Hi, colleges that run drone courses keep asking us for a five-inch FPV quadcopter, the racing and freestyle kind, that students can repair and fly. I'd put it in the catalogue at about 200 a year, wired and ready, but without top plate, propellers or battery. Each college cuts its own top plate for a pack and an action camera, 350 g together, so that plate needs one level seat. Propellers have a 5 mm bore and an M5 nut, and each rotor should give 14.5 N at full throttle. The pack is six cells, 25.2 V full, on an XT60, with full-throttle bursts of up to ten seconds.

Students swap control boards, so keep the usual 30.5 mm square with M3 screws. The video gear is fixed: a 19 mm camera with M2 side screws, which must tilt from level to 45 degrees, and a video unit on a 20 mm M2 square. A broken arm has to be changed at the field with hand tools and no soldering iron. They teach motors with it too, so the rotor must come out by hand, and we need our own drawings and spares for it. It flies in dry weather up to 40 °C. As delivered it should weigh no more than 370 g and fit our 240 x 210 mm case tray, 55 mm deep.

Aim for a build cost under €600. We're a small precision parts shop. Our router has no sealed dust extraction, so carbon and glass fibre sheet are out, and one person does all the assembly.

## Design

## What flight asks for

My first estimate was 330 g as delivered; added up, the parts come to about 355: 125 g of frame, 144 g of motors and 86 g of electronics and wiring. With the 350 g payload that is 705 g, before propellers and top plate. Four rotors at 14.5 N give 58 N, or 58 / (0.705 × 9.81) = 8.4 times the weight. Hover needs 1.7 N a rotor.

A 127 mm disc has 0.0127 m². Ideal power at full thrust is 14.5^1.5 / √(2 × 1.2 × 0.0127) = 317 W. At an assumed efficiency of 0.55 that is 576 W, so at 30,000 rpm each motor must give 0.18 N m in a burst.

## Choices that shape the craft

| Question | Taken | Rejected, and why |
|---|---|---|
| Motor pattern | 180 across, 135 along; 225 diagonal | A 159 square has the same diagonal, but its tips pass 79.5 − 63.5 = 16 mm from the centre line, 0.8 mm from the body's flank, where the battery leads hang loose |
| Arms | four loose arms | One plate with four arms: a single break means stripping the whole craft |
| Sheet | phenolic laminate | 3 mm aluminium weighs about the same as 5.5 mm phenolic, but stays bent after a knock and can short a chafed lead; plywood swells in damp grass, and the clamp loosens |
| Video antenna | raked 25° above level | Upright it would reach 24.5 + 37 = 61.5 mm, over the tray's 55 |

With 180 mm across, the tips stay 26.5 mm from the centre line. Front and rear discs clear each other by 135 − 127 = 8 mm.

## Arms held by the board screws

Each arm points from a board-stack screw to its motor, 35° from the cross axis. The stack screw is therefore also the inner arm screw, and a second M3 sits 8.5 mm further out. One outline serves all four corners, because two arms are turned over.

The arm is 5.5 mm thick and 9.9 mm wide at its neck. The worst section is at the outer screw hole, 82.7 mm from the motor, with 13.2 mm of width left: 14.5 × 82.7 / (13.2 × 5.5² / 6) = 18 MPa.

Screw holes with 0.1 mm of play a side would let a motor swing about 2 mm. A cross-shaped key fills the gap between the four roots and stops that. It is 5 mm thick, so the plates clamp only the arms.

All eight screws come from below into knurled nuts pressed into the upper plate. Countersinking the 2.5 mm lower plate would leave 0.74 mm under each head, so aluminium cone washers carry the heads.

## Low nose, high tail

The camera is 20.5 mm high. The upper plate's top lies 20 mm below the top plate's seat, so the camera can't stand there. The lower plate runs forward instead and gives it 27.5 mm. The upper plate runs back and carries the video unit and receiver, whose top is at 31.6 mm against the seat at 33.

Front standoffs are 28 mm and rear ones 20 mm. Spot faces 0.5 mm deep under the long ones bring all eight level: 5 + 28 = 13 + 20 = 33 mm above the floor.

Friction washers hold the camera's angle. A second screw, 6 mm below the pivot, runs in an arc slot whose ends stop it at 0 and 45°.

## A motor that students can open

Direct drive needs no reducer. At 1750 rpm per volt the motor gives 60 / (2π × 1750) = 5.5 mN m an ampere: 0.08 N m at 15 A for good, and 0.19 at 35 A in a burst. Hover takes about 0.02. Turning at 30,000 rpm uses 17.1 V of back voltage, which leaves room on a part-used pack.

The stator is 23 × 6 mm with twelve teeth, inside fourteen magnets in a steel ring. The shaft runs in two 684 bearings. Thrust pulls a washer up against the lower bearing, whose outer ring rests on a shoulder in the base. The washer seats on the shaft's end with 0.1 mm of float, so its screw can't preload the balls. That one M3 screw frees the rotor.

## Current, heat and wires

Shaft power at rating is 4 × 0.08 × 3142 = 1005 W, or 40 A before losses. A burst is 4 × 35 = 140 A, but the XT60 is rated for 60, so the flight controller is set to cap the pack there. With all four rotors pulling at 21 V, that leaves 60 × 21 / 4 = 315 W each and 14.5 × (315 / 576)^(2/3) = 9.7 N, before losses. Two 12 AWG leads, tied to a rear standoff so that a pull doesn't reach their solder joints, feed the speed controller, and three 20 AWG leads run to each motor by way of a small board taped to the arm. A 680 µF capacitor and surge board absorb the swells of electrical braking. The two stacked boards sit on silicone grommets.

The speed controller has no heat sink and relies on the air of flight. I estimate 7.5 W at rating and 25 K a watt in still air, which is 188 K of rise. It must not run loaded on a bench without a blower. Its firmware is to cut the throttle from 100 °C at a temperature sensor on the board, which costs thrust when hot; that sensor isn't in the model yet.

## Making 200 a year

| Pieces | Material | Process |
|---|---|---|
| Arms, key, both plates, camera plates | phenolic laminate | routed |
| Standoffs | aluminium 7075-T6 | sawn hexagon bar, faced, tapped |
| Cone washers | aluminium 7075-T6 | turned |
| Skids | PA6 | injection moulded |
| Bumper, both antenna mounts | PA12 | sintered |
| Camera friction washers | acetal | turned |
| Motor bases, bell tops | aluminium 7075-T6 | turned, milled |
| Flux rings | 11SMnPb30 steel | turned, nickel plated |
| Shafts | 42CrMo4 steel | turned, nickel plated |
| Boards | FR4 | made by an outside board house: etched, components placed and reflowed |

The cost aim settles the nylon parts. Skids, at 800 a year, can carry a simple mould and get 3° of draft. The bumper and antenna mounts, at one a craft, can't. Routing asks for rounded inside corners, so the camera plates have reliefs beside their tabs. Bearings, stator cores, magnets, wire, screws, camera and radios are bought.

## Assembly and an arm change

Motors and the upper deck are built first. The lower plate then rests on the heads of the four outer screws, which pilot the arms. Key, deck and stack screws follow. With the frame on its back, skids and motors go on; then come boards, solder, camera and antennas, and last the tie round the battery leads.

To change an arm, take out four motor screws and peel off the taped board. Remove that corner's nylon nut and its two arm screws, slacken the other clamp screws, and slide the arm out. The leads stay soldered. All these screws take a 2 mm hexagon key.

## Verdict against the brief

| Target | Verdict |
|---|---|
| 5-inch propellers, 5 mm bore, M5 | met; 8 mm between discs |
| 14.5 N a rotor | not met with all four at full throttle, as the 60 A cap leaves about 9.7 N; frame met for steady load, at 18 MPa against the 81 I take as the sheet's limit, but fatigue at the screw hole is still to be worked out; motor to be tested, with only 0.19 against 0.18 N m, and its rpm per volt to be checked to 3%, as 0.191 / 0.183 leaves only 4%; the XT60 can't feed all four |
| 350 g on a level seat | met at nominal sheet thickness, where all eight standoffs end at 33 mm; to hold that, the spot faces must be cut to 8 mm less the measured arm and upper plate. The top plate needs two slots, as the camera plates' tabs rise 1.8 mm above the seat |
| 25.2 V, ten-second bursts | not met; 140 A is over twice the plug's 60 A rating. The flight controller caps the pack at 60 A, which leaves about 9.7 N a rotor; as 14.5 N a rotor takes 4 × 576 / 21 = 110 A before losses once the pack sags to 3.5 V a cell, may a bigger plug replace the XT60? How hot the windings get in ten seconds, at the cap and at 35 A, must be calculated too |
| 30.5 mm M3 boards; 20 mm M2 video unit | met |
| Camera tilt 0 to 45° | met, but the hood rises 2.4 mm above the seat at 45°, so the top plate needs a notch |
| Arm change without solder | met |
| Rotor out by hand; own drawings and spares | met; one screw once the motor is off its arm; core, magnets and bearings are bought spares |
| Dry air to 40 °C | not shown; to stay at 100 °C the speed controller needs (100 − 40) / 7.5 = 8 K a watt, against 25 in still air; to be tested in flight with a thermocouple, and a heat sink added if it runs hotter |
| 370 g | not shown; the estimate, about 355 g, leaves only 15 g, so the first craft must go on the scales; carbon would make it 355 + 11 = 366 g, to be weighed together with any bigger plug |
| Tray 240 × 210 × 55 mm | met; 214 × 190 × 47 mm |
| 200 a year | not shown; only the skids need a mould, but one person must also wind 800 stators and glue 11,200 magnets; a first craft is to be timed, and stators bought ready wound if the hours don't fit |
| €600 | not costed; phenolic sheet, one arm outline and sintered one-offs serve it, but parts and labour must be priced before release |

The main weakness is crashing. A 65 N knock at a motor puts about 81 MPa into the arm, which I take as this sheet's limit, and I estimate the arm's first bending mode at only 72 Hz. Hard freestyle is therefore not met: it needs arms and plates cut from carbon outside, to the same outlines, and sleeves on the leads where they touch it, as carbon conducts too. The brief bars that sheet for its dust, so may we buy these parts ready cut, though dearer and, with about 57 cm³ at 0.2 g more apiece, 11 g heavier? There is no fuse on the craft; pulling the plug isolates it. For the first power-up after a repair, each college gets a plug-in lead with a 5 A fuse. With the motors off, the video unit, camera and 5 V supply take (7 + 1.5 + 3) / 21 = 0.55 A; whether the fuse bears the capacitor's charging surge is to be tried.

No craft leaves without its current cap and temperature cut-back set, and no college's first order without the fused lead. The model that follows has neither carbon nor the bigger plug. Both hang on the buyer's answer, and the price of each and the plug's mass are still to be worked out; without carbon the craft must not be sold for hard freestyle.

design.py (build123d, millimetres) builds the pieces and their assembly, and ends with product, the parts list, where each made piece names the folder of its shop programs. Its other words: bodies: what moves as one, the first standing still; joins: how the copies of a body hold; joints: a tree, each at 0 in the pose drawn; holds_by: the pair that keeps a setting, or hand, or load; flexible: thin and springy; stops: copies that meet at the end of a range; cables: drawn only; order: each copy with the way it comes from, and how far; show: about six seconds of the product at work; in_place: wound, tied or threaded where it sits; yearly: how many are made in a year; spec: the ratings, loads, sizes and flows of such a product; drives: what moves each axis; tools: tool points with their payload; balances: it walks, flies, swims or balances. Part 1 of 2:

FILE: design.py
"""Five-inch FPV freestyle quadcopter as it leaves the builder's bench: top plate, propellers and battery are not fitted."""
import math

from build123d import *


# ---------------------------------------------------------------- layout: nose toward -y
MOTOR_X, MOTOR_Y = 90, 67.5
STACK = 30.5 / 2  # board stack, M3 on a 30.5 square
SMALL_STACK = 20 / 2  # video unit, M2 on a 20 square
QUARTERS = [(-1, -1), (1, -1), (1, 1), (-1, 1)]
SIDES = (-1, 1)
ARM_ANGLE = math.atan2(MOTOR_Y - STACK, MOTOR_X - STACK)  # each arm points from its stack screw to its motor
ARM_SPAN = math.hypot(MOTOR_Y - STACK, MOTOR_X - STACK)
ROOT_PITCH = 8.5  # between an arm's two screws
NUT_X, NUT_Y = STACK + ROOT_PITCH * math.cos(ARM_ANGLE), STACK + ROOT_PITCH * math.sin(ARM_ANGLE)
POST_X, POST_NEAR, POST_FAR = 12.25, 30, 69.5
M2_CLEAR, M3_CLEAR = 2.2, 3.2
PRESS_D, PRESS_H, PRESS_HOLE, KNURL_D, KNURL_L, KNURL_TEETH = 5.56, 1.5, 4.2, 4.68, 1.5, 24  # broaching nut KF2-M3; its knurl cuts splines in the laminate

# ---------------------------------------------------------------- frame; outlines are (x, y, corner radius)
LOWER_T, ARM_T, UPPER_T, KEY_T, CHEEK_T = 2.5, 5.5, 2, 5, 2
LOWER_Z = 3
ARM_Z = LOWER_Z + LOWER_T
UPPER_Z = ARM_Z + ARM_T
DECK_Z = UPPER_Z + UPPER_T
POST_FLATS, POST_LONG, POST_SHORT, POST_THREAD, POST_CHAMFER = 4.5, 28, 20, 7, 0.4
POST_D = POST_FLATS / math.cos(math.radians(30))  # over the hexagon's corners
TOP_Z = DECK_Z + POST_SHORT  # seat of the top plate; the leads and the cable tie stay under it
SPOT_D, SPOT_DEPTH = 5.4, ARM_Z + POST_LONG - TOP_Z  # spot faces bring all standoffs level
BODY_HALF = 15.2
PLATE_FLANK = [(BODY_HALF, 41, 24), (20.6, 31, 12), (29.5, 22, 3.5), (19, 6, 14), (19, -6, 14), (27.5, -17, 6)]
UPPER_HALF = [(6, 72, 6), (BODY_HALF, 75.5, 3.5), *PLATE_FLANK, (26.5, -28, 5), (17.5, -28, 2), (14.5, -22.5, 3)]
LOWER_HALF = [(7, 76, 40), (BODY_HALF, 74.5, 3), *PLATE_FLANK, (26.5, -27, 5), (18, -27, 3), (12, -21, 6)]  # seen from the tail
DECK_WINDOWS = [(0, 10, 7), (27, 7, 6), (48, 18, 10), (64.5, 9, 9)]  # y, length, width
NOSE_WINDOWS = [(-60, 15, 11), (-43.5, 9, 11), (0, 10, 7)]
WINDOW_R = 1.6
VENT_HOLE = 7  # under the capacitor, so that its vent can open
ROOT_HALF = 9
ARM_PAD = [(18.5, 3, 6), (15, 7.6, 6), (7.5, 11.1, 6), (1.5, 9.9, 14), (-9, 11.9, 6)]  # from the motor axis, x outward
ARM_FLANK = [*ARM_PAD, (-20, 4.8, 22), (-68, 5.9, 100), (-88, ROOT_HALF, 10)]
MOUNT_CIRCLE, PAD_HOLE = 16, 7  # motor foot, 4 x M3 on a 16 circle
MOUNT_HOLES = [(sx * MOUNT_CIRCLE / 2 / math.sqrt(2), sy * MOUNT_CIRCLE / 2 / math.sqrt(2)) for sx, sy in QUARTERS]
KEY_HALF, KEY_X, KEY_Y, KEY_LEAD, KEY_HOLE = 3, 12, 16, 0.6, 4  # the four roots butt hard against this cross, whose chamfer lines them up
CHEEK_FRONT, CHEEK_REAR, CHEEK_TABS, CHEEK_RELIEF = -66.8, -33.5, (-58, -42), 1.1
CHEEK_CREST, CHEEK_WINDOW = (-61, -38), (-40.5, 19.5, 15, 6)  # the top plate's tab; a window (y, z, height, width)
TAB_PLAY, TAB_BITE = 0.1, 0.55  # the slots clear the sheet's thickness, and their round ends bite each tab's four corners
CONE_D, CONE_TOP_D, CONE_T, CONE_LAND, CONE_SINK = 8.3, 7.4, 2.6, 0.6, 6.72  # for ISO 10642 M3 heads
SKID_T, SKID_HEEL, SKID_WALL, SKID_FILLET, FOOT_SLOPE, DRAFT = 1.5, -10.5, 1.5, 0.4, 18, 3
SKID_FOOT = [(17.1, 4.2, 3.5), (9, 9.6, 2.7)]
SPIGOT_D, SPIGOT_L, SPIGOT_BORE = PAD_HOLE - 0.2, 2, 4  # centres the skid in the arm's hole
BUMPER_HALF = [(7, -77.4, 40), (BODY_HALF, -75.6, 4), (BODY_HALF, -65, 1.5), (8, -65, 1.5), (4, -69.5, 3)]
BUMPER_WEB, BUMPER_RECESS, LIP_W, LIP_PLAY = 1.2, 6.6, 25, 0.2

# ---------------------------------------------------------------- motor 2306, 1750 rpm/V; z from the foot
BEARING_ID, BEARING_OD, BEARING_W, BEARING_GRIP = 4, 9, 4, 0.01  # 684ZZ
BEARING_LOW, TUBE_TOP = 2.4, 13.5
BEARING_HIGH = TUBE_TOP - BEARING_W
FOOT_T, LEG_W, FOOT_D, FOOT_FILLET = 3.5, 6, 14.6, 2
HUB_D, TUBE_D, SHOULDER_D, LEAD_IN = 12.6, 10.6, 8, 0.3
STATOR_D, STATOR_H, STATOR_Z, SLOTS = 23, 6, 7, 12
STATOR_BORE, YOKE_R, TOOTH_W, TIP_R, SLOT_MOUTH, SLOT_R = TUBE_D + 0.04, 6.6, 1.7, 10.7, 1.5, 0.2
COAT, BARE_D = 0.15, HUB_D + 0.2  # fused epoxy between steel and wire; the core's seat is left bare
COIL_R, COIL_TURNS, COIL_PITCH, COIL_END, TURN_EDGE = 6.9, 6, 0.6, 1.5, 0.2  # the first layer, on the tooth
OUTER_TURNS = 5  # the second layer lies in the first one's grooves
BELL_D, RING_BORE, RING_Z, RING_TOP, RING_CHAMFER = 28.4, 26.6, 5, 16, 0.35
POLES, MAGNET_W, MAGNET_L, MAGNET_Z, AIR_GAP, GLUE_GAP = 14, 4.7, 7, 6.5, 0.25, 0.03
MAGNET_TOP = MAGNET_Z + MAGNET_L
RIM_BORE, RIM_TOOTH, RIM_GRIP, NOTCH_W = 24.6, 1, 0.04, MAGNET_W + 0.1
CEILING_Z, RIM_Z, SPOKE_END_Z, SPOKE_ROOT_Z, SEAT_Z = 15.2, 16.7, 17.5, 18.3, 18.5
FLANGE_D, CROWN_D, SEAT_D = 27.6, 26.4, 8.8
SPOKES, SPOKE_W, WINDOW_OUT, WINDOW_ROOT_R, WINDOW_CORNER_R = 5, 3.2, 12, 2.6, 1.2
GROOVE_D, GROOVE_START, GROOVE_END, GRIP_END = 1.5, (3.8, 18.6), (14.5, 17.6), (5.5, 18.6)  # ball centres (r, z)
SHAFT_D, SHAFT_GRIP, SHAFT_BORE = 5, 0.03, 2.5
STEP_D, STEP_H, COLLAR_D = 5.6, 0.4, 7.6  # the step bears on the inner ring alone; the collar's 21 mm2 take the propeller nut's pull
SHAFT_TOP, PROP_THREAD, SHAFT_TIP, KEEPER_THREAD = 31, 7.5, 0.7, 5.5  # propeller seat 5, thread M5 x 0.8
SHIM_T, JOURNAL_PLAY, END_FLOAT = 0.5, 0.01, 0.1  # the washer seats on the shaft, so its screw cannot load the balls
SHAFT_END = BEARING_LOW - END_FLOAT
SPOKE_POSE = [15, 48, 15, 60]

# ---------------------------------------------------------------- board stack and wiring
BOARD_T, BOARD_HOLE = 1.6, 4
GROMMET_D, GROMMET_LOW, GROMMET_HIGH, SPACER_L = 6, 1.5, 0.6, 6
ESC_Z = DECK_Z + PRESS_H + GROMMET_LOW
SPACER_Z = ESC_Z + BOARD_T + GROMMET_HIGH
FC_Z = SPACER_Z + SPACER_L + GROMMET_LOW
ESC_TOP, FC_TOP = ESC_Z + BOARD_T, FC_Z + BOARD_T
ESC_HALF, ESC_CORNER, ESC_TAB = 19, 3.75, (9, 24)
PHASE_X, PHASE_Y = 17.6, (2.05, 6.15, 10.25)
BATTERY_PAD, BATTERY_HOLE = (3.2, 20.4), 3  # the 12 AWG cores are soldered through the board
FC_X, FC_Y, FC_EAR = 15, 17, 3.5
USB_AT, PORT_AT, LINK_AT, ESC_LINK_AT = (-13.1, 2.4), (12.3, -2.6), (-12.3, -0.5), (0, -16.2)
RECEIVER_PADS, SERIAL_PADS = [(x, 10.3) for x in (-1, 1, 3)], [(-10.4, -13.8), (-8.6, -13.8)]
PIN_HOLE, RECEIVER_HOLES, SPARE_HOLES = 0.8, [(x, 14) for x in range(-3, 6, 2)], [(13.6, 3.2), (13.6, 5.7), (10.9, 3.5)]  # plated, for header pins
RAIL_L, RAIL_W, RAIL_T, RAIL_AT, RAIL_PITCH, RAIL_PAD = 24.5, 9.6, 0.8, -53.2, 3, 10.1  # arm board, along the arm
LEAD_D, POWER_D, WIRE_D = 1.7, 4, 1.2  # 20, 12 and 28 AWG in silicone
LEAD_ROUTES = [[(23, 8, 16), (27.4, 16, 14.1), (33, 22.8, 12.8)], [(22.6, 11, 16.8), (27.2, 18.2, 14.8), (31.8, 24.4, 13)], [(22.6, 13.6, 17.6), (27, 20.2, 15.4), (30.4, 26, 13.6)]]
SLEEVE_FROM, SLEEVE_TO, SLEEVE_WALL = -25, -14.5, 0.45
CAP_D, CAP_L, CAP_AT = 10, 23, (-3.5, -29.5)
SURGE_L, SURGE_W, SURGE_T, SURGE_Z, SURGE_PADS = 17, 7, 1, 22.3, (6.9, 1.7)
TAPE_T, TAPE_Z, TAPE_W = 0.3, 13.5, 16
LEAD_TIE_Z, LEAD_TIE_PLAY, LEAD_TIE_TURNS = 23.8, 0.2, [(4.2, 24.6), (-1.2, 24.6), (2.6, 28.6)]  # where the strap turns round the climbing battery leads

# ---------------------------------------------------------------- camera, radios and plug
CAMERA_W, CAMERA_H, CAMERA_R = 19, 20.5, 2.5  # 19 mm micro camera bay, M2 side screws
CAMERA_Y, CAMERA_Z, TILT = -52.5, 18.5, 45  # from 30 degrees the hood rises into the top plate's notch, 15 wide and back to y = -56
CAMERA_FRONT, CAMERA_SEAM, CAMERA_BACK = -6, 4.4, 7.4  # along y from the tilt axis
BARREL_D, BARREL_END, HOOD_D, HOOD_END, GLASS_D = 13.2, -11.3, 13.8, -17, 11.4
FACE_SCREWS = [(sx * 7.1, sz * 7.7) for sx, sz in QUARTERS]
FLUTES, FLUTE_PITCH, FLUTE_D, FLUTE_DEPTH, FLUTE_FROM = 7, 1.8, 1.6, 0.3, -4.5  # cooling grooves along the camera's top
PAD_D, PAD_T = 5.5, POST_X - CHEEK_T / 2 - CAMERA_W / 2
TILT_ARM = 6  # a second screw under the pivot runs in an arc, whose ends stop the tilt
SIDE_SCREWS = [(side, z) for side in SIDES for z in (0, -TILT_ARM)]
VIDEO_Y, VIDEO_W, VIDEO_CORNER, VIDEO_H = 48, 29.5, 12.75, 14
VIDEO_BOARDS = (3.5, 9.5)
RECEIVER_AT, RECEIVER_L, RECEIVER_W, RECEIVER_H = (-4.1, 46.5), 20, 11.4, 4.6
AERIAL_FOOT, AERIAL_RISE = (0, 71.8, 24.5), 25
STALK_D, STALK_L, HEAD_D, HEAD_L, HEAD_SEAM = 3.4, 26, 16.5, 11, 3
BOSS_D, BOSS_L, TIE_AT, TIE_W, TIE_T, TIE_TAIL = 6, 8, 4, 2.5, 0.8, 3.4
BOSS_BORE, JAW_BORE, JAW_L = 3.5, 3.35, 4.5  # the stalk slides through the boss; only its free, springy end grips
MOUNT_D, MOUNT_H, MOUNT_WEB, WING_AT = 7.6, 12.5, 2.4, 1.5
MOUNT_BORE, MOUNT_SLIT, MOUNT_LEAD = 5.1, 1.2, 0.4  # slit, the sleeves spring over the standoffs' corners at about 10 N
DIPOLE_Y, DIPOLE_Z, DIPOLE_HUB_D, DIPOLE_HUB_L, WHIP_D = 88, 9.5, 4.2, 38, 1.3
WHIP_BEND, WHIP_END, WHIP_CAP = (40, -1.6, 1), (73.5, -8.5, 4), (3, 12.5)
FORK_T, FORK_EAR, FORK_X, FORK_W = 4, 4.6, 10.3, 3.2
CLIP_D, CLIP_MOUTH, CLIP_THROAT, CLIP_GRIP = 7, 3.4, 1.7, 0.4  # the clips squeeze the antenna's soft hub, and hook 0.4 a side behind it
PLUG_AT, PLUG_WAY, PLUG_ACROSS = (8, 80.4, 28.6), (0.2, 0.94, -0.28), (0.49, -0.28, -0.83)
PLUG_W, PLUG_T, PLUG_L, PLUG_SHEATH, PLUG_PITCH, PIN_D = 15.8, 8.1, 16, 8.5, 7.2, 3.5  # XT60

UP = (Align.CENTER, Align.CENTER, Align.MIN)


# ---------------------------------------------------------------- sketches and places
def rounded(corners):
    """A face through (x, y, radius) corners."""
    with BuildSketch(mode=Mode.PRIVATE) as sketch:
        with BuildLine():
            FilletPolyline(*[c[:2] for c in corners], radius=[c[2] for c in corners], close=True)
        make_face()
    face = sketch.faces()[0]
    return face if face.normal_at().Z > 0 else -face


def inset(corners, by):
    """The same corners with every edge moved inward."""
    points = [Vector(*c[:2]) for c in corners]
    hand = math.copysign(1, sum(a.cross(b).Z for a, b in zip(points, points[1:] + points[:1])))
    moved = []
    for before, point, after, corner in zip(points[-1:] + points, points, points[1:] + points[:1], corners):
        a, b = (Vector(0, 0, hand).cross(way.normalized()) for way in (point - before, after - point))
        shifted = point + (a + b) * (by / (1 + a.dot(b)))
        moved.append((shifted.X, shifted.Y, corner[2] - by * math.copysign(1, hand * a.cross(b).Z)))
    return moved


def drafted(corners, z, height, angle):
    """The outline at z, and the smaller one that it leans in to over height."""
    return [Pos(0, 0, z) * rounded(corners), Pos(0, 0, z + height) * rounded(inset(corners, height * math.tan(math.radians(angle))))]


def both_sides(half):
    return [*half, *[(-x, y, r) for x, y, r in reversed(half)]]


def both_flanks(half):
    return [*half, *[(x, -y, r) for x, y, r in reversed(half)]]


def window(y, length, width):
    """A six-sided lightening window on the centre line."""
    straight = length / 2 - width * 0.3
    return rounded([(0, y + length / 2, WINDOW_R), (-width / 2, y + straight, WINDOW_R), (-width / 2, y - straight, WINDOW_R),
                    (0, y - length / 2, WINDOW_R), (width / 2, y - straight, WINDOW_R), (width / 2, y + straight, WINDOW_R)])


def section(points):
    """Half a section (r, z), to be revolved about z."""
    return Face(Wire.make_polygon([(r, 0, z) for r, z in points]))


def square(half, y=0):
    return [(sx * half, y + sy * half) for sx, sy in QUARTERS]


def posts(*ys):
    return [(side * POST_X, y) for y in ys for side in SIDES]


def outer_nuts():
    return [(sx * NUT_X, sy * NUT_Y) for sx, sy in QUARTERS]


def on_arm(x, y):
    """A point of the frame's plan in the coordinates of the arm that lies toward +x, +y."""
    c, s = math.cos(ARM_ANGLE), math.sin(ARM_ANGLE)
    return (x - MOTOR_X) * c + (y - MOTOR_Y) * s, (y - MOTOR_Y) * c - (x - MOTOR_X) * s


def motor_place(sx, sy):
    """On top of the arm at the motor's axis, x outward."""
    return Pos(sx * MOTOR_X, sy * MOTOR_Y, UPPER_Z) * Rot(0, 0, math.degrees(math.atan2(sy * math.sin(ARM_ANGLE), sx * math.cos(ARM_ANGLE))))


def arm_outline():
    edge, c, s = KEY_HALF, math.cos(ARM_ANGLE), math.sin(ARM_ANGLE)
    root = [((edge - MOTOR_X + ROOT_HALF * s) / c, ROOT_HALF, 2), (*on_arm(edge, edge), 3), ((edge - MOTOR_Y + ROOT_HALF * c) / s, -ROOT_HALF, 2)]
    return rounded([*ARM_FLANK, *root, *[(x, -y, r) for x, y, r in reversed(ARM_FLANK)]])


def key_outline():
    return rounded(both_sides([(KEY_HALF, KEY_Y, 2), (KEY_HALF, KEY_HALF, 2), (KEY_X, KEY_HALF, 2), (KEY_X, -KEY_HALF, 2), (KEY_HALF, -KEY_HALF, 2), (KEY_HALF, -KEY_Y, 2)]))


def lower_outline():
    return rounded(both_sides([(x, -y, r) for x, y, r in LOWER_HALF]))


def tab_slot(side):
    with BuildSketch(mode=Mode.PRIVATE) as sketch:
        with Locations((side * POST_X, sum(CHEEK_TABS) / 2)):
            SlotCenterToCenter(CHEEK_TABS[1] - CHEEK_TABS[0] - 2 * TAB_BITE, CHEEK_T + TAB_PLAY, rotation=90)
    return sketch.face()


def cheek_outline():
    """The camera plate, x along the craft and y upward from the lower plate."""
    high = TOP_Z - ARM_Z
    with BuildSketch(mode=Mode.PRIVATE) as sketch:
        add(rounded([(CHEEK_FRONT, 0, 1), (CHEEK_REAR, 0, 1), (CHEEK_REAR, high, 1), (CHEEK_FRONT, high, 1)]))
        add(rounded([(CHEEK_TABS[0], 0.3 - LOWER_T, 0.5), (CHEEK_TABS[1], 0.3 - LOWER_T, 0.5), (CHEEK_TABS[1], 3, 0.5), (CHEEK_TABS[0], 3, 0.5)]))
        add(rounded([(CHEEK_CREST[0], high - 3, 0.5), (CHEEK_CREST[1], high - 3, 0.5), (CHEEK_CREST[1], high + 1.8, 0.5), (CHEEK_CREST[0], high + 1.8, 0.5)]))
        with Locations(*[(x + side * CHEEK_RELIEF, y) for ends, y in ((CHEEK_TABS, 0), (CHEEK_CREST, high)) for x, side in zip(ends, SIDES)]):
            Circle(CHEEK_RELIEF, mode=Mode.SUBTRACT)  # lets the router clear each tab's corners
    return sketch.face()


def cheek_window():
    y, z, high, wide = CHEEK_WINDOW
    return Pos(y, 0) * window(z - ARM_Z, high, wide)


def tilt_slot():
    play = math.degrees((M2_CLEAR - 2) / 2 / TILT_ARM)
    with BuildSketch(mode=Mode.PRIVATE) as sketch:
        with BuildLine(mode=Mode.PRIVATE) as path:
            CenterArc((CAMERA_Y, CAMERA_Z - ARM_Z), TILT_ARM, 270 - TILT + play, TILT - 2 * play)
        SlotArc(path.edge(), M2_CLEAR)
    return sketch.face()


def foot_outline():
    """The motor's four legs."""
    with BuildSketch(mode=Mode.PRIVATE) as sketch:
        Circle(FOOT_D / 2)
        for angle in (45, 135):
            SlotCenterToCenter(MOUNT_CIRCLE, LEG_W, rotation=angle)
        fillet(sketch.vertices().filter_by(lambda v: abs(math.hypot(v.X, v.Y) - FOOT_D / 2) < 0.01), FOOT_FILLET)
    return sketch.face()


def stator_slot():
    """The corners of the slot on +x, from its mouth round to its mouth."""
    half = math.pi / SLOTS
    along = lambda r: (r * math.cos(half) + TOOTH_W / 2 * math.sin(half), r * math.sin(half) - TOOTH_W / 2 * math.cos(half), SLOT_R)
    return both_flanks([(STATOR_D / 2 + 0.6, SLOT_MOUTH / 2, SLOT_R), (TIP_R + 0.2, SLOT_MOUTH / 2, SLOT_R), along(TIP_R), along(YOKE_R)])


def between_spokes(radius):
    """The sector between the spoke on +x and the next one, out to radius."""
    half = math.pi / SPOKES
    apex = SPOKE_W / 2 / math.sin(half)
    with BuildSketch(mode=Mode.PRIVATE) as sketch:
        Polygon((apex, 0), (apex + BELL_D, -BELL_D * math.tan(half)), (apex + BELL_D, BELL_D * math.tan(half)), align=None)
        with Locations(Rot(0, 0, 180)):
            Circle(radius, mode=Mode.INTERSECT)
        fillet(sketch.vertices().sort_by(Axis.X)[0], WINDOW_ROOT_R)
        fillet(sketch.vertices().filter_by(lambda v: math.hypot(v.X, v.Y) > radius - 0.01), WINDOW_CORNER_R)
    return sketch.face().rotate(Axis.Z, 180 / SPOKES)


def plug_outline(wall=0):
    """XT60, with two corners cut on the minus side."""
    x, y, cut = PLUG_W / 2 - wall, PLUG_T / 2 - wall, 2.6 - wall / 2
    return rounded(both_flanks([(x, y, 0.4), (cut - x, y, 0.4), (-x, y - cut, 0.4)]))


# ---------------------------------------------------------------- frame
def make_arm():
    with BuildPart() as part:
        extrude(arm_outline(), ARM_T)
        Hole(PAD_HOLE / 2)
        with Locations(*MOUNT_HOLES, (-ARM_SPAN, 0), (ROOT_PITCH - ARM_SPAN, 0)):
            Hole(M3_CLEAR / 2)
    return part.part


def make_key():
    """It goes in with its chamfer downward."""
    with BuildPart() as part:
        extrude(key_outline(), KEY_T)
        chamfer(part.edges().group_by(Axis.Z)[-1], KEY_LEAD)
        Hole(KEY_HOLE / 2)
    return part.part


def make_lower_plate():
    with BuildPart() as part:
        extrude(lower_outline(), LOWER_T)
        extrude([*(window(*w) for w in NOSE_WINDOWS), *map(tab_slot, SIDES)], LOWER_T, dir=(0, 0, 1), mode=Mode.SUBTRACT)
        with Locations(*square(STACK), *outer_nuts()):
            Hole(M3_CLEAR / 2)
        with Locations(*[(x, y, LOWER_T) for x, y in posts(-POST_NEAR, -POST_FAR)]):
            CounterBoreHole(M3_CLEAR / 2, SPOT_D / 2, SPOT_DEPTH)
        with Locations(CAP_AT):
            Hole(VENT_HOLE / 2)
    return part.part


def make_upper_plate():
    with BuildPart() as part:
        extrude(rounded(both_sides(UPPER_HALF)), UPPER_T)
        extrude([window(*w) for w in DECK_WINDOWS], UPPER_T, mode=Mode.SUBTRACT)
        with Locations(*square(STACK), *outer_nuts()):
            Hole(PRESS_HOLE / 2)
        with Locations(*posts(POST_NEAR, POST_FAR)):
            Hole(M3_CLEAR / 2)
        with Locations(*square(SMALL_STACK, VIDEO_Y), *square(SMALL_STACK)):
            Hole(M2_CLEAR / 2)
    return part.part


def make_camera_plate():
    with BuildPart() as part:
        extrude(cheek_outline(), CHEEK_T, dir=(0, 0, 1))
        extrude([cheek_window(), tilt_slot()], CHEEK_T, dir=(0, 0, 1), mode=Mode.SUBTRACT)
        with Locations((CAMERA_Y, CAMERA_Z - ARM_Z)):
            Hole(M2_CLEAR / 2)
    return part.part


def make_standoff(length):
    with BuildPart() as part:
        Cylinder(POST_D / 2 + 0.1, length, align=UP)
        chamfer(part.edges().filter_by(GeomType.CIRCLE), POST_CHAMFER + 0.1)
        with BuildSketch():
            RegularPolygon(POST_D / 2, 6)
        extrude(amount=length, mode=Mode.INTERSECT)
        Hole(2.5 / 2)
        with Locations((0, 0, 0), (0, 0, length - POST_THREAD)):
            Cylinder(3 / 2, POST_THREAD, align=UP, mode=Mode.SUBTRACT)  # M3 at both ends
    return part.part


def make_long_standoff():
    return make_standoff(POST_LONG)


def make_short_standoff():
    return make_standoff(POST_SHORT)


def make_cone_washer():
    with BuildPart() as part:
        revolve(section([(M3_CLEAR / 2, 0), (CONE_D / 2, 0), (CONE_D / 2, CONE_LAND), (CONE_TOP_D / 2, CONE_T), (CONE_SINK / 2, CONE_T),
                         (M3_CLEAR / 2, CONE_T - (CONE_SINK - M3_CLEAR) / 2)]), Axis.Z)
    return part.part


def make_skid():
    """z = 0 lies against the arm, and the foot points to +z."""
    foot = both_flanks(SKID_FOOT)
    with BuildPart() as part:
        loft(drafted(both_flanks([*ARM_PAD[:-1], (SKID_HEEL, 11.6, 5)]), 0, SKID_T, DRAFT), ruled=True)
        loft(drafted(foot, SKID_T, ARM_Z - SKID_T, FOOT_SLOPE), ruled=True)
        loft(drafted(inset(foot, SKID_WALL - 0.4), 0, ARM_Z - SKID_WALL, FOOT_SLOPE), ruled=True, mode=Mode.SUBTRACT)
        root = part.faces().filter_by(Plane.XY).filter_by_position(Axis.Z, SKID_T - 0.1, SKID_T + 0.1)[0].inner_wires()[0]
        floor = part.faces().filter_by(Plane.XY).sort_by(Axis.Z)[-2]
        fillet([*root.edges(), *floor.edges()], SKID_FILLET)
        with BuildSketch():
            Circle(SPIGOT_D / 2)
        extrude(amount=-SPIGOT_L, taper=DRAFT)
        Hole(SPIGOT_BORE / 2)
        with Locations(*MOUNT_HOLES):
            Hole(M3_CLEAR / 2)
    return part.part


def make_bumper():
    """z = 0 lies against the lower plate, and the sole is at +z; a lip covers the plate's front edge."""
    with BuildPart() as part:
        loft(drafted(both_sides(BUMPER_HALF), 0, LOWER_Z, DRAFT), ruled=True)
        with BuildSketch():
            add(rounded(both_sides(BUMPER_HALF)))
            add(offset(lower_outline(), LIP_PLAY, mode=Mode.PRIVATE), mode=Mode.SUBTRACT)
            Rectangle(LIP_W, 4 * POST_FAR, mode=Mode.INTERSECT)
        extrude(amount=LOWER_T, dir=(0, 0, -1))
        for side in SIDES:
            recess = [(side * (POST_X + (sx + 0.5) * BUMPER_RECESS), -POST_FAR + (sy + 0.5) * BUMPER_RECESS, BUMPER_RECESS / 2) for sx, sy in QUARTERS]
            loft(drafted(recess, BUMPER_WEB, LOWER_Z, -DRAFT), ruled=True, mode=Mode.SUBTRACT)  # room for the screw heads
        with Locations(*posts(-POST_FAR)):
            Hole(M3_CLEAR / 2)
    return part.part


def make_camera_pad():
    with BuildPart() as part:
        Cylinder(PAD_D / 2, PAD_T, align=UP)
        Hole(M2_CLEAR / 2)
    return part.part


def aerial_plane():
    rise = math.radians(AERIAL_RISE)
    return Plane(AERIAL_FOOT, x_dir=(1, 0, 0), z_dir=(0, math.cos(rise), math.sin(rise)))


def make_antenna_mount():
    """Two slit sleeves spring onto the tail standoffs; a cable tie draws the slit boss shut on the antenna's stalk."""
    knee = aerial_plane().from_local_coords((0, 0, WING_AT))
    sleeves = [(x, y, DECK_Z) for x, y in posts(POST_FAR)]
    slit = (Align.CENTER, Align.MAX, Align.MIN)
    with BuildPart() as part:
        with Locations(*sleeves):
            Cylinder(MOUNT_D / 2, MOUNT_H, align=UP)
        with BuildSketch(Plane.XY.offset(DECK_Z + MOUNT_H / 2)):
            for side in SIDES:
                SlotCenterPoint((side * POST_X / 2, (POST_FAR + knee.Y) / 2), (0, knee.Y), MOUNT_WEB)
        extrude(amount=MOUNT_H / 2)
        with Locations(aerial_plane()):
            Cylinder(BOSS_D / 2, BOSS_L, align=UP)
        with Locations(aerial_plane().offset(-MOUNT_WEB)):
            Cylinder(JAW_BORE / 2, BOSS_L + MOUNT_WEB, align=UP, mode=Mode.SUBTRACT)
            Cylinder(BOSS_BORE / 2, BOSS_L + MOUNT_WEB - JAW_L, align=UP, mode=Mode.SUBTRACT)
            Box(MOUNT_SLIT, BOSS_D, BOSS_L + MOUNT_WEB, align=slit, mode=Mode.SUBTRACT)
        with Locations(aerial_plane().offset(BOSS_L)):
            Cone(JAW_BORE / 2, JAW_BORE / 2 + MOUNT_LEAD, 2 * MOUNT_LEAD, align=(Align.CENTER, Align.CENTER, Align.MAX), mode=Mode.SUBTRACT)
        with Locations(*sleeves):
            Cylinder(MOUNT_BORE / 2, MOUNT_H, align=UP, mode=Mode.SUBTRACT)
            Cone(MOUNT_BORE / 2 + MOUNT_LEAD, MOUNT_BORE / 2, 2 * MOUNT_LEAD, align=UP, mode=Mode.SUBTRACT)
            Box(MOUNT_SLIT, MOUNT_D, MOUNT_H, align=slit, mode=Mode.SUBTRACT)
    return part.part


def make_dipole_mount():
    """Under the tail; two clips take the T antenna's hub."""
    with BuildPart() as part:
        with BuildSketch(Plane.XY.offset(UPPER_Z - FORK_T)):
            with Locations(*posts(POST_FAR)):
                Circle(FORK_EAR)
            with Locations((0, POST_FAR + FORK_W / 2)):
                Rectangle(2 * POST_X, FORK_W)
            with Locations(*[(side * FORK_X, (POST_FAR + DIPOLE_Y) / 2) for side in SIDES]):
                Rectangle(FORK_W, DIPOLE_Y - POST_FAR)
        extrude(amount=FORK_T)
        with Locations(*[Pos(side * FORK_X, DIPOLE_Y, DIPOLE_Z) * Rot(0, 90, 0) for side in SIDES]):
            Cylinder(CLIP_D / 2, FORK_W)
        with BuildSketch(Plane.YZ):
            with Locations((DIPOLE_Y, DIPOLE_Z)):
                Circle((DIPOLE_HUB_D - CLIP_GRIP) / 2)
                Polygon(*[c[:2] for c in both_flanks([(CLIP_D / 2, DIPOLE_HUB_D / 2 + 0.5, 0), (CLIP_THROAT, CLIP_MOUTH / 2, 0), (0, CLIP_MOUTH / 2, 0)])], align=None)
        extrude(amount=BODY_HALF, both=True, mode=Mode.SUBTRACT)
        with Locations(*posts(POST_FAR)):
            Hole(M3_CLEAR / 2)
    return part.part


# ---------------------------------------------------------------- motor
def base_bore():
    """Two bearing seats and the shoulder between them, from the foot upward."""
    seat, low = (BEARING_OD - BEARING_GRIP) / 2, BEARING_LOW + BEARING_W
    return [(seat + LEAD_IN, 0), (seat, LEAD_IN), (seat, low), (SHOULDER_D / 2, low), (SHOULDER_D / 2, BEARING_HIGH), (seat, BEARING_HIGH),
            (seat, TUBE_TOP - LEAD_IN / 2), (seat + LEAD_IN / 2, TUBE_TOP)]


def base_tube():
    return [(TUBE_D / 2 - LEAD_IN, TUBE_TOP), (TUBE_D / 2, TUBE_TOP - LEAD_IN), (TUBE_D / 2, STATOR_Z), (HUB_D / 2, STATOR_Z), (HUB_D / 2, FOOT_T)]


def make_motor_base():
    with BuildPart() as part:
        extrude(foot_outline(), FOOT_T, dir=(0, 0, 1))
        revolve(section([(0, FOOT_T), (0, TUBE_TOP), *base_tube()]), Axis.Z)
        revolve(section([(0, 0), *base_bore(), (0, TUBE_TOP)]), Axis.Z, mode=Mode.SUBTRACT)
        with Locations(*MOUNT_HOLES):
            Cylinder(3 / 2, FOOT_T, align=UP, mode=Mode.SUBTRACT)  # M3
    return part.part


def make_stator_core():
    """Thirty interlocked sheets of 0.2 in one coat of epoxy; bore, seat and pole faces are bare."""
    slot = rounded(inset(stator_slot(), COAT))
    with BuildPart() as part:
        with BuildSketch(Plane.XY.offset(-COAT)):
            Circle(STATOR_D / 2)
            Circle(BARE_D / 2, mode=Mode.SUBTRACT)
            with PolarLocations(0, SLOTS):
                add(slot, mode=Mode.SUBTRACT)
        extrude(amount=STATOR_H + 2 * COAT)
        Cylinder(BARE_D / 2, STATOR_H, align=UP)
        Hole(STATOR_BORE / 2)
    return part.part


def make_winding():
    """Twelve coils that fill the slots, and the crossover wires under them; z from the stator's underside."""
    with BuildPart(mode=Mode.PRIVATE) as coil:
        for turn in range(COIL_TURNS):
            r = COIL_R + turn * COIL_PITCH
            wide = 2 * r * math.tan(math.pi / SLOTS) - 0.2
            with BuildPart():
                with BuildSketch(Plane.YZ.offset(r)):
                    with Locations((0, STATOR_H / 2)):
                        RectangleRounded(wide, STATOR_H + min(wide - TOOTH_W + 0.4, 2 * COIL_END), wide * 0.4)
                layer = extrude(amount=COIL_PITCH)
                chamfer(layer.edges().filter_by(Axis.X, reverse=True), TURN_EDGE)
        with Locations((0, 0, STATOR_H / 2)):
            Box(STATOR_D, TOOTH_W + 2 * COAT, STATOR_H + 2 * COAT, mode=Mode.SUBTRACT)
    with BuildPart() as part:
        with PolarLocations(0, SLOTS, start_angle=180 / SLOTS):
            add(coil.part)
        revolve(section([(YOKE_R - 0.1, -0.8), (COIL_R + 0.3, -0.8), (COIL_R + 0.3, -0.2), (YOKE_R - 0.1, -0.2)]), Axis.Z)
    return part.part


def bell_crown():
    """The bell's top, from the bore outward and down to the flange."""
    return [(SHAFT_D / 2, SEAT_Z), (SEAT_D / 2, SEAT_Z), (SEAT_D / 2 + SEAT_Z - SPOKE_ROOT_Z, SPOKE_ROOT_Z), (CROWN_D / 2, SPOKE_END_Z), (FLANGE_D / 2, RING_TOP + 0.4), (FLANGE_D / 2, RING_TOP)]


def bell_rim():
    """The spigot that is pressed into the flux ring, from the flange down."""
    r, low = (RING_BORE + RIM_GRIP) / 2, MAGNET_TOP - RIM_TOOTH
    return [(r, RING_TOP), (r, low + LEAD_IN), (r - LEAD_IN, low)]


def make_bell_top():
    low = MAGNET_TOP - RIM_TOOTH
    opening, scallop = between_spokes(WINDOW_OUT), between_spokes(BELL_D)
    with BuildPart() as part:
        revolve(section([*bell_crown(), *bell_rim(), (RIM_BORE / 2, low), (RIM_BORE / 2, CEILING_Z), (SHAFT_D / 2 + LEAD_IN, CEILING_Z), (SHAFT_D / 2, CEILING_Z + LEAD_IN)]), Axis.Z)
        for z, face in ((CEILING_Z, opening), (RIM_Z, scallop)):
            with BuildSketch(Plane.XY.offset(z)):
                with PolarLocations(0, SPOKES):
                    add(face)
            extrude(amount=SEAT_Z, mode=Mode.SUBTRACT)
        with Locations((0, 0, low)), PolarLocations(RING_BORE / 2, POLES):
            Box(4, NOTCH_W, RIM_TOOTH, align=UP, mode=Mode.SUBTRACT)  # the teeth that are left space the magnets
        for end, start_angle in ((GROOVE_END, 0), (GRIP_END, 180 / SPOKES)):
            run, drop = end[0] - GROOVE_START[0], end[1] - GROOVE_START[1]
            with PolarLocations(0, SPOKES, start_angle), Locations(Pos(GROOVE_START[0], 0, GROOVE_START[1]) * Rot(0, 90 - math.degrees(math.atan2(drop, run)), 180)):
                add(capsule(GROOVE_D, math.hypot(run, drop)), mode=Mode.SUBTRACT)
    return part.part


def capsule(d, length):
    """A rod with round ends, whose centres lie at z = 0 and z = length."""
    with BuildPart(mode=Mode.PRIVATE) as part:
        with Locations((0, 0, length / 2)):
            Cylinder(d / 2, length + d)
        fillet(part.edges().filter_by(GeomType.CIRCLE), d / 2 - 0.001)
    return part.part


def ring_section():
    out, bore = BELL_D / 2, RING_BORE / 2
    return [(bore, RING_Z), (out - 0.2, RING_Z), (out, RING_Z + 0.2), (out, RING_TOP - 2 * RING_CHAMFER), (out - RING_CHAMFER, RING_TOP), (bore, RING_TOP)]


def make_flux_ring():
    with BuildPart() as part:
        revolve(section(ring_section()), Axis.Z)
    return part.part


def make_magnet():
    with BuildPart() as part:
        with BuildSketch():
            with Locations(Rot(0, 0, 180)):
                Circle(RING_BORE / 2 - GLUE_GAP)
                Circle(STATOR_D / 2 + AIR_GAP, mode=Mode.SUBTRACT)
            Rectangle(BELL_D, MAGNET_W, align=(Align.MIN, Align.CENTER), mode=Mode.INTERSECT)
        extrude(amount=MAGNET_L)
    return part.part


def shaft_journal():
    """From the lower end up to the collar."""
    r = (BEARING_ID - JOURNAL_PLAY) / 2
    return [(r - 0.15, SHAFT_END), (r, SHAFT_END + LEAD_IN), (r, TUBE_TOP), (STEP_D / 2, TUBE_TOP), (STEP_D / 2, TUBE_TOP + STEP_H),
            (COLLAR_D / 2, TUBE_TOP + STEP_H), (COLLAR_D / 2, CEILING_Z)]


def shaft_stud():
    """From the collar up to the tip."""
    r, seat = SHAFT_D / 2, (SHAFT_D + SHAFT_GRIP) / 2
    return [(seat, CEILING_Z), (seat, SEAT_Z - LEAD_IN), (r, SEAT_Z), (r, SHAFT_TOP - 1.5 * SHAFT_TIP), (r - SHAFT_TIP, SHAFT_TOP)]


def make_shaft():
    with BuildPart() as part:
        revolve(section([(SHAFT_BORE / 2, SHAFT_END), *shaft_journal(), *shaft_stud(), (SHAFT_BORE / 2, SHAFT_TOP)]), Axis.Z)
        with Locations((0, 0, SHAFT_END)):
            Cylinder(3 / 2, KEEPER_THREAD, align=UP, mode=Mode.SUBTRACT)  # M3
    return part.part


# ---------------------------------------------------------------- boards
def esc_outline():
    return rounded(both_sides([(*ESC_TAB, 1.5), (ESC_TAB[0], ESC_HALF, 1), (ESC_HALF, ESC_HALF, ESC_CORNER), (ESC_HALF, -ESC_HALF, ESC_CORNER)]))


def fc_outline():
    with BuildSketch(mode=Mode.PRIVATE) as sketch:
        Rectangle(2 * FC_X, 2 * FC_Y)
        with Locations(*square(STACK)):
            Circle(FC_EAR)
        fillet(sketch.vertices().filter_by(lambda v: min(abs(abs(v.X) - FC_X), abs(abs(v.Y) - FC_Y)) < 0.01), 1)
    return sketch.face()


def make_speed_controller():
    with BuildPart() as part:
        extrude(esc_outline(), BOARD_T)
        with Locations(*square(STACK)):
            Hole(BOARD_HOLE / 2)
        with Locations(*[(side * BATTERY_PAD[0], BATTERY_PAD[1]) for side in SIDES]):
            Hole(BATTERY_HOLE / 2)
    return part.part


def make_flight_controller():
    with BuildPart() as part:
        extrude(fc_outline(), BOARD_T, dir=(0, 0, 1))
        with Locations(*square(STACK)):
            Hole(BOARD_HOLE / 2)
        with Locations(*square(SMALL_STACK)):
            Hole(M2_CLEAR / 2)
        with Locations(*RECEIVER_HOLES, *SPARE_HOLES):
            Hole(PIN_HOLE / 2)
    return part.part


def make_arm_board():
    with BuildPart() as part:
        with BuildSketch():
            RectangleRounded(RAIL_L, RAIL_W, 0.6)
        extrude(amount=RAIL_T)
    return part.part


def make_surge_board():
    with BuildPart() as part:
        with BuildSketch():
            RectangleRounded(SURGE_L, SURGE_W, 0.6)
        extrude(amount=SURGE_T)
    return part.part


# ---------------------------------------------------------------- bought parts
def make_sleeve(bore, outside, length):
    with BuildPart() as part:
        Cylinder(outside / 2, length, align=UP)
        Hole(bore / 2)
    return part.part


def make_outer_ring():
    with BuildPart() as part:
        revolve(section([(2.85, 0.3), (3.75, 0.3), (3.75, 0), (BEARING_OD / 2, 0), (BEARING_OD / 2, BEARING_W), (3.75, BEARING_W), (3.75, BEARING_W - 0.3), (2.85, BEARING_W - 0.3)]), Axis.Z)
    return part.part


def key_socket(z, across, depth):
    with BuildSketch(Plane.XY.offset(z - depth), mode=Mode.PRIVATE) as sketch:
        RegularPolygon(across / 2, 6, major_radius=False)
    return sketch.sketch


def make_button_screw(length):
    """ISO 7380 M3."""
    with BuildPart() as part:
        revolve(section([(0, -length), (1.15, -length), (1.5, 0.35 - length), (1.5, 0), (2.85, 0), (2.85, 0.25), (2.6, 0.66), (2, 1.25), (1.2, 1.65), (0, 1.65)]), Axis.Z)
        extrude(key_socket(1.65, 2, 1.1), 1.1, mode=Mode.SUBTRACT)
    return part.part


def make_sunk_screw(length):
    """ISO 10642 M3."""
    with BuildPart() as part:
        revolve(section([(0, -length), (1.2, -length), (1.5, 0.3 - length), (1.5, -1.86), (3.36, 0), (0, 0)]), Axis.Z)
        extrude(key_socket(0, 2, 1.3), 1.3, mode=Mode.SUBTRACT)
    return part.part


def make_pan_screw(length):
    """ISO 7045 M2."""
    with BuildPart() as part:
        revolve(section([(0, -length), (0.75, -length), (1, 0.25 - length), (1, 0), (2, 0), (2, 0.7), (1.7, 1.25), (1.2, 1.6), (0, 1.6)]), Axis.Z)
        with Locations((0, 0, 0.7)), PolarLocations(0, 2, angular_range=180):
            Box(2, 0.45, 1, align=UP, mode=Mode.SUBTRACT)
    return part.part


def make_press_nut():
    """Broaching nut KF2-M3."""
    with BuildPart() as part:
        Cylinder(PRESS_D / 2, PRESS_H, align=UP)
        chamfer(part.edges().group_by(Axis.Z)[-1], 0.15)
        with BuildSketch():
            Polygon(*[Vector((KNURL_D if k % 2 else PRESS_HOLE) / 2, 0).rotate(Axis.Z, k * 180 / KNURL_TEETH) for k in range(2 * KNURL_TEETH)], align=None)
        extrude(amount=-KNURL_L)
        with Locations((0, 0, PRESS_H)):
            CounterSinkHole(3 / 2, 3.5 / 2, counter_sink_angle=90)
    return part.part


def make_nut():
    """ISO 4032 M3."""
    with BuildPart() as part:
        extrude(key_socket(2.4, 5.5, 2.4), 2.4)
        revolve(section([(1.5, 0), (2.7, 0), (3.3, 0.4), (3.3, 2), (2.7, 2.4), (1.5, 2.4)]), Axis.Z, mode=Mode.INTERSECT)
    return part.part


def make_grommet():
    """z = 0 at the board's underside."""
    out, neck, top = GROMMET_D / 2, BOARD_HOLE / 2, BOARD_T + GROMMET_HIGH
    with BuildPart() as part:
        revolve(section([(1.5, -GROMMET_LOW), (out, -GROMMET_LOW), (out, 0), (neck, 0), (neck, BOARD_T), (out, BOARD_T), (out, top), (1.5, top)]), Axis.Z)
    return part.part


def make_solder(length, width, height):
    with BuildPart() as part:
        with BuildSketch():
            SlotOverall(length, width)
        extrude(amount=height)
        fillet(part.edges().group_by(Axis.Z)[-1], width * 0.45)
    return part.part


def make_lead_sleeve():
    with BuildPart() as part:
        with BuildSketch(Plane.YZ.offset(SLEEVE_FROM)):
            with Locations((0, LEAD_D / 2 + SLEEVE_WALL)):
                SlotOverall(3 * LEAD_D + 2 * SLEEVE_WALL, LEAD_D + 2 * SLEEVE_WALL)
                SlotOverall(3 * LEAD_D, LEAD_D, mode=Mode.SUBTRACT)
        extrude(amount=SLEEVE_TO - SLEEVE_FROM)
    return part.part


def make_usb_socket():
    """Micro-USB B, its mouth toward -x."""
    with BuildPart() as part:
        with BuildSketch(Plane.YZ):
            add(rounded(both_sides([(2.7, 0, 0.4), (3.75, 1.1, 0.4), (3.75, 2.5, 0.5)])))
        extrude(amount=2.7, both=True)
        with BuildSketch(Plane.YZ.offset(-2.7)):
            add(rounded(both_sides([(2.55, 0.3, 0.2), (3.45, 1.2, 0.2), (3.45, 2.2, 0.3)])))
            with Locations((0, 1.55)):
                Rectangle(5, 0.6, mode=Mode.SUBTRACT)
        extrude(amount=4, mode=Mode.SUBTRACT)
        with Locations(*[(-0.6, side * 2.2, 2.5) for side in SIDES]):
            Box(1.4, 0.7, 1, mode=Mode.SUBTRACT)
    return part.part


def make_socket(pins):
    """JST SH side entry, 1 mm pitch, its mouth toward +x."""
    with BuildPart() as part:
        Box(4.25, pins + 2, 2.9, align=UP)
        with Locations((0.7, 0, 0.5)):
            Box(2.85, pins + 0.6, 1.9, align=UP, mode=Mode.SUBTRACT)
        with Locations((-2.45, 0, 0)), GridLocations(0, 1, 1, pins):
            Box(0.7, 0.3, 0.3, align=UP)
    return part.part


def make_link_plug():
    """JST SH, 8 pins."""
    with BuildPart() as part:
        with Locations((0.7, 0, 0.5)):
            Box(2.85, 8.64, 1.9, align=UP)
        with Locations((3.1, 0, 0.1)):
            Box(1.95, 10, 2.7, align=UP)
    return part.part


def make_capacitor():
    with BuildPart() as part:
        Cylinder(CAP_D / 2, CAP_L, align=UP)
        fillet(part.edges().filter_by(GeomType.CIRCLE), 0.6)
        with Locations((0, 0, CAP_L - 2.5)):
            Torus(CAP_D / 2 + 0.4, 0.8, mode=Mode.SUBTRACT)
        with Locations((0, 0, CAP_L)):
            Cylinder(CAP_D / 2 - 1.5, 0.6, mode=Mode.SUBTRACT)
        with PolarLocations(0, 2, angular_range=180):
            Box(CAP_D - 4, 0.4, 0.3, mode=Mode.SUBTRACT)  # the scores of its vent
    return part.part


def post_corners(x, y, *angles):
    """A standoff's corners as (x, y, radius) rounds."""
    bend = 0.1
    reach = (POST_FLATS / 2 - bend) * POST_D / POST_FLATS
    return [(x + reach * math.cos(a), y + reach * math.sin(a), bend) for a in map(math.radians, angles)]


def tape_outline(grow):
    """Round the standoff, the capacitor, the surge board and its diodes."""
    x, y = CAP_AT[0] + CAP_D / 2 + SURGE_T, CAP_AT[1]
    can = (*CAP_AT, CAP_D / 2)
    return band_outline([*post_corners(-POST_X, -POST_NEAR, 240, 180, 120), can, (x - 0.3, y + SURGE_W / 2 - 0.3, 0.45), (x + 1.2, y, 1.8),
                         (x - 0.3, y - SURGE_W / 2 + 0.3, 0.45), can], grow)


def lead_tie_outline(grow):
    """Round a rear standoff and both battery leads."""
    turns = [(x, y, POWER_D / 2 + LEAD_TIE_PLAY) for x, y in LEAD_TIE_TURNS]
    return band_outline([*post_corners(POST_X, POST_NEAR, 120, 60, 0, -60), *turns], grow)


def band_outline(rounds, grow):
    """Drawn tight round (x, y, radius) rounds, which follow each other clockwise."""
    tangents = []
    for (x0, y0, r0), (x1, y1, r1) in zip(rounds, rounds[1:] + rounds[:1]):
        way = math.atan2(y1 - y0, x1 - x0) + math.acos((r0 - r1) / math.hypot(x1 - x0, y1 - y0))
        tangents.append([(cx + (r + grow) * math.cos(way), cy + (r + grow) * math.sin(way)) for cx, cy, r in ((x0, y0, r0), (x1, y1, r1))])
    with BuildSketch(mode=Mode.PRIVATE) as sketch:
        with BuildLine():
            for ends, following in zip(tangents, tangents[1:] + tangents[:1]):
                TangentArc(ends[1], following[0], tangent=Line(*ends) % 1)
        make_face()
    return sketch.face()


def make_tape():
    with BuildPart() as part:
        extrude(tape_outline(TAPE_T), TAPE_W, dir=(0, 0, 1))
        extrude(tape_outline(0), TAPE_W, dir=(0, 0, 1), mode=Mode.SUBTRACT)
    return part.part


def make_lead_tie():
    with BuildPart() as part:
        extrude(lead_tie_outline(TIE_T), TIE_W, dir=(0, 0, 1))
        extrude(lead_tie_outline(0), TIE_W, dir=(0, 0, 1), mode=Mode.SUBTRACT)
        with Locations((1.5, LEAD_TIE_TURNS[0][1] - POWER_D / 2 - LEAD_TIE_PLAY - TIE_T / 2, 0)):
            Box(4.4, 2.4, 4, align=(Align.CENTER, Align.MAX, Align.MIN))  # its head
    return part.part


def camera_plane(y):
    """Across the camera at y from its tilt axis, facing forward."""
    return Plane.XZ.offset(-y)


def make_camera_case():
    with BuildPart() as part:
        with BuildSketch(camera_plane(CAMERA_SEAM)):
            RectangleRounded(CAMERA_W, CAMERA_H, CAMERA_R)
        extrude(amount=CAMERA_SEAM - CAMERA_FRONT)
        fillet(part.edges().group_by(Axis.Y)[0], 0.5)
        with BuildSketch(camera_plane(CAMERA_FRONT)):
            Circle(BARREL_D / 2)
        extrude(amount=CAMERA_FRONT - BARREL_END)
        fillet(part.edges(Select.LAST).filter_by(GeomType.CIRCLE).group_by(Axis.Y)[-1], 1.6)
        with BuildSketch(camera_plane(CAMERA_FRONT)):
            with Locations(*FACE_SCREWS):
                Circle(1.65)
        extrude(amount=-2, mode=Mode.SUBTRACT)
        with BuildSketch(camera_plane(CAMERA_SEAM)):
            with Locations((0, (CAMERA_H + FLUTE_D) / 2 - FLUTE_DEPTH)), GridLocations(FLUTE_PITCH, 0, FLUTES, 1):
                Circle(FLUTE_D / 2)
        extrude(amount=CAMERA_SEAM - FLUTE_FROM, mode=Mode.SUBTRACT)
        with Locations(*[Pos(side * CAMERA_W / 2, 0, z) * Rot(0, side * 90, 0) for side, z in SIDE_SCREWS]):
            Hole(2 / 2, 3.5)
    return part.part

def make_camera_back():
    with BuildPart() as part:
        with BuildSketch(camera_plane(CAMERA_BACK)):
            RectangleRounded(CAMERA_W, CAMERA_H, CAMERA_R)
        extrude(amount=CAMERA_BACK - CAMERA_SEAM)
        fillet(part.edges().group_by(Axis.Y)[-1], 1.5)
    return part.part


def make_lens_hood():
    with BuildPart() as part:
        with BuildSketch(camera_plane(BARREL_END)):
            Circle(HOOD_D / 2)
            Circle(GLASS_D / 2, mode=Mode.SUBTRACT)
        extrude(amount=BARREL_END - HOOD_END)
        with Locations(Pos(0, HOOD_END - 3.2, 0) * Rot(0, 90, 0)):
            Cylinder(6.2, CAMERA_W, mode=Mode.SUBTRACT)  # leaves a petal above and below
    return part.part


def make_lens_glass():
    with BuildPart() as part:
        with BuildSketch():
            with BuildLine():
                Polyline((GLASS_D / 2, BARREL_END - 1.8), (GLASS_D / 2, BARREL_END), (0, BARREL_END), (0, BARREL_END - 3.6))
                TangentArc((0, BARREL_END - 3.6), (GLASS_D / 2, BARREL_END - 1.8), tangent=(1, 0))
            make_face()
        revolve(axis=Axis.Y)
    return part.part


def make_case_screw():
    """The head of one of the units' own small screws."""
    with BuildPart() as part:
        Cylinder(1.5, 1.3, align=UP)
        fillet(part.edges().group_by(Axis.Z)[-1], 0.4)
        extrude(key_socket(1.3, 1.3, 0.8), 0.8, mode=Mode.SUBTRACT)
    return part.part


def make_video_spreader():
    """Three aluminium plates with the two boards between them; z = 0 on the deck."""
    low, high = VIDEO_BOARDS
    with BuildPart() as part:
        for z, thick in ((1, low - 1), (low + 1.8, high - low - 2.6)):
            with BuildSketch(Plane.XY.offset(z)):
                RectangleRounded(VIDEO_W, VIDEO_W, 2)
            extrude(amount=thick)
        with BuildSketch(Plane.XY.offset(high + 1)):
            RectangleRounded(2 * SMALL_STACK + 1, VIDEO_W, 1)
            with Locations((-VIDEO_W / 4, 0)):
                RectangleRounded(VIDEO_W / 2, 2 * SMALL_STACK - 1, 1)
        extrude(amount=VIDEO_H - high - 1)
        with Locations((0, 0, VIDEO_H)), GridLocations(2.6, VIDEO_W - 5, 6, 2):
            Box(1, 5, 1.6, mode=Mode.SUBTRACT)
        with Locations(*[(x * 1.08, y * 1.1, high + 1) for x, y in square(SMALL_STACK)]):
            Box(1.8, 6, VIDEO_H - high, align=UP)
        with Locations((-SMALL_STACK - 1.6, 0, VIDEO_H)):
            Box(1.2, 11, 1, align=UP)
        with Locations(*[(x, y, 1) for x, y in square(VIDEO_CORNER)]):
            Cylinder(1.9, high + 1, align=UP)
        with Locations(*square(SMALL_STACK)):
            Cylinder(2, low, align=UP)
            Cylinder(2 / 2, low, align=UP, mode=Mode.SUBTRACT)  # M2
    return part.part


def make_video_board():
    with BuildPart() as part:
        with BuildSketch():
            RectangleRounded(VIDEO_W - 0.4, VIDEO_W - 0.4, 2)
            with Locations(*square(VIDEO_CORNER + 0.4)):
                Rectangle(4.6, 4.6, mode=Mode.SUBTRACT)
        extrude(amount=1)
    return part.part


def make_video_socket():
    """USB-C, its mouth toward +x."""
    with BuildPart() as part:
        with BuildSketch(Plane.YZ):
            with Locations((0, 1.6)):
                SlotOverall(8.9, 3.2)
        extrude(amount=4.4)
        with BuildSketch(Plane.YZ.offset(1)):
            with Locations((0, 1.6)):
                SlotOverall(8.3, 2.6)
                Rectangle(6.6, 0.7, mode=Mode.SUBTRACT)
        extrude(amount=4.4, mode=Mode.SUBTRACT)
    return part.part


def make_receiver_sleeve():
    with BuildPart() as part:
        with BuildSketch(Plane.XZ):
            with Locations((0, RECEIVER_H / 2)):
                RectangleRounded(RECEIVER_W, RECEIVER_H, 1.2)
                RectangleRounded(RECEIVER_W - 0.4, RECEIVER_H - 0.4, 1, mode=Mode.SUBTRACT)
        extrude(amount=RECEIVER_L / 2, both=True)
    return part.part


def make_receiver_board():
    with BuildPart() as part:
        with Locations((0, 0, 0.2)):
            Box(RECEIVER_W - 4, RECEIVER_L - 6, 1, align=UP)
        with Locations((0, 0, 1.2)):
            Box(RECEIVER_W - 0.6, RECEIVER_L - 2, 1, align=UP)
        with Locations((-1, 3.5, 2.2), (0.5, -2.5, 2.2)):
            Box(4.5, 4.5, 1, align=UP)
        with Locations((-4.6, 3.5, 2.2)), GridLocations(0, 2, 1, 4):
            Box(1.2, 1.2, 0.5, align=UP)
    return part.part


def make_receiver_plug():
    """U.FL."""
    with BuildPart() as part:
        Cylinder(1.2, 1.2, align=UP)
        with Locations((0, -0.4, 1.2)):
            Box(2.6, 3.4, 0.9, align=UP)
    return part.part


def make_antenna_stalk():
    with BuildPart() as part:
        revolve(section([(0, 0), (STALK_D / 2, 0), (STALK_D / 2, STALK_L - 5), (2.4, STALK_L - 3.5), (2.4, STALK_L), (0, STALK_L)]), Axis.Z)
    return part.part


def make_antenna_cap():
    with BuildPart() as part:
        with Locations((0, 0, STALK_L)):
            Cone(HEAD_D / 2, HEAD_D / 2 - 0.3, HEAD_L, align=UP)
        fillet(part.edges().filter_by(GeomType.CIRCLE), 1.5)
        with Locations((0, 0, STALK_L + HEAD_L)):
            Cylinder(HEAD_D / 2 - 2.2, 0.6, mode=Mode.SUBTRACT)
        with Locations((0, 0, STALK_L + HEAD_SEAM)):
            Torus(HEAD_D / 2, 0.3, mode=Mode.SUBTRACT)  # where the cap meets its base
        with Locations((0, 0, STALK_L + 1)):
            Cylinder(HEAD_D / 2 - 1.3, HEAD_L - 2.3, align=UP, mode=Mode.SUBTRACT)
            Cylinder(2.4, HEAD_L / 2, align=UP)
    return part.part


def make_cable_tie():
    with BuildPart() as part:
        Cylinder(BOSS_D / 2 + TIE_T, TIE_W, align=UP)
        with Locations((0, -BOSS_D / 2 - 1.4, TIE_W / 2)):
            Box(4.4, 2.8, 4)
        fillet(part.edges().group_by(Axis.Y)[0], 0.6)
        with Locations((0, -BOSS_D / 2 - TIE_T, 0)):
            Box(TIE_TAIL, TIE_T, TIE_W, align=Align.MIN)  # the cut end of the strap
        with Locations((0, 0, -1)):
            Cylinder(BOSS_D / 2, TIE_W + 2, align=UP, mode=Mode.SUBTRACT)
    return part.part


def make_dipole():
    """The T antenna about its hub's middle: two whips, swept forward, with their end caps."""
    hub, r = DIPOLE_HUB_L / 2, DIPOLE_HUB_D / 2
    with BuildPart() as part:
        with BuildSketch():
            Polygon((0, 0), (hub, 0), (hub, WHIP_D * 0.8), (hub - 1.5, r - 0.2), (hub - 6, r), (FORK_X - 3, r), (3, r + 0.7), (0, r + 0.7), align=None)
        revolve(axis=Axis.X)
        with BuildLine() as whip:
            Spline((hub - 1, 0, 0), WHIP_BEND, WHIP_END, tangents=[(1, 0, 0), (Vector(WHIP_END) - Vector(WHIP_BEND)).normalized()])
        with BuildSketch(Plane.YZ.offset(hub - 1)):
            Circle(WHIP_D / 2)
        sweep(path=whip.line)
        with Locations(Plane(Vector(WHIP_END) - (whip.line % 1) * WHIP_CAP[0] / 4, z_dir=-(whip.line % 1))):
            add(capsule(WHIP_CAP[0], WHIP_CAP[1] - WHIP_CAP[0]))
        mirror(about=Plane.YZ)
    return part.part


def make_plug_sheath():
    with BuildPart() as part:
        with BuildSketch():
            SlotOverall(PLUG_PITCH + POWER_D + 1.6, POWER_D + 2)
        with BuildSketch(Plane.XY.offset(PLUG_SHEATH - 3)):
            SlotOverall(PLUG_W + 0.4, PLUG_T + 0.4)
        loft()
        extrude(part.faces().sort_by(Axis.Z)[-1], 3)
        with BuildSketch():
            with GridLocations(0, POWER_D + 3.4, 1, 2):
                Circle(1.6)
        extrude(amount=PLUG_SHEATH, mode=Mode.SUBTRACT)  # a valley between the two leads
        with GridLocations(PLUG_PITCH, 0, 2, 1):
            Cylinder(POWER_D / 2 + 0.1, PLUG_SHEATH, align=UP, mode=Mode.SUBTRACT)
    return part.part


def make_plug_housing():
    with BuildPart() as part:
        extrude(Pos(0, 0, PLUG_SHEATH) * plug_outline(), PLUG_L)
        extrude(Pos(0, 0, PLUG_SHEATH + PLUG_L / 2) * plug_outline(0.8), PLUG_L, mode=Mode.SUBTRACT)
        with GridLocations(PLUG_PITCH, 0, 2, 1):
            Hole(PIN_D / 2)
    return part.part
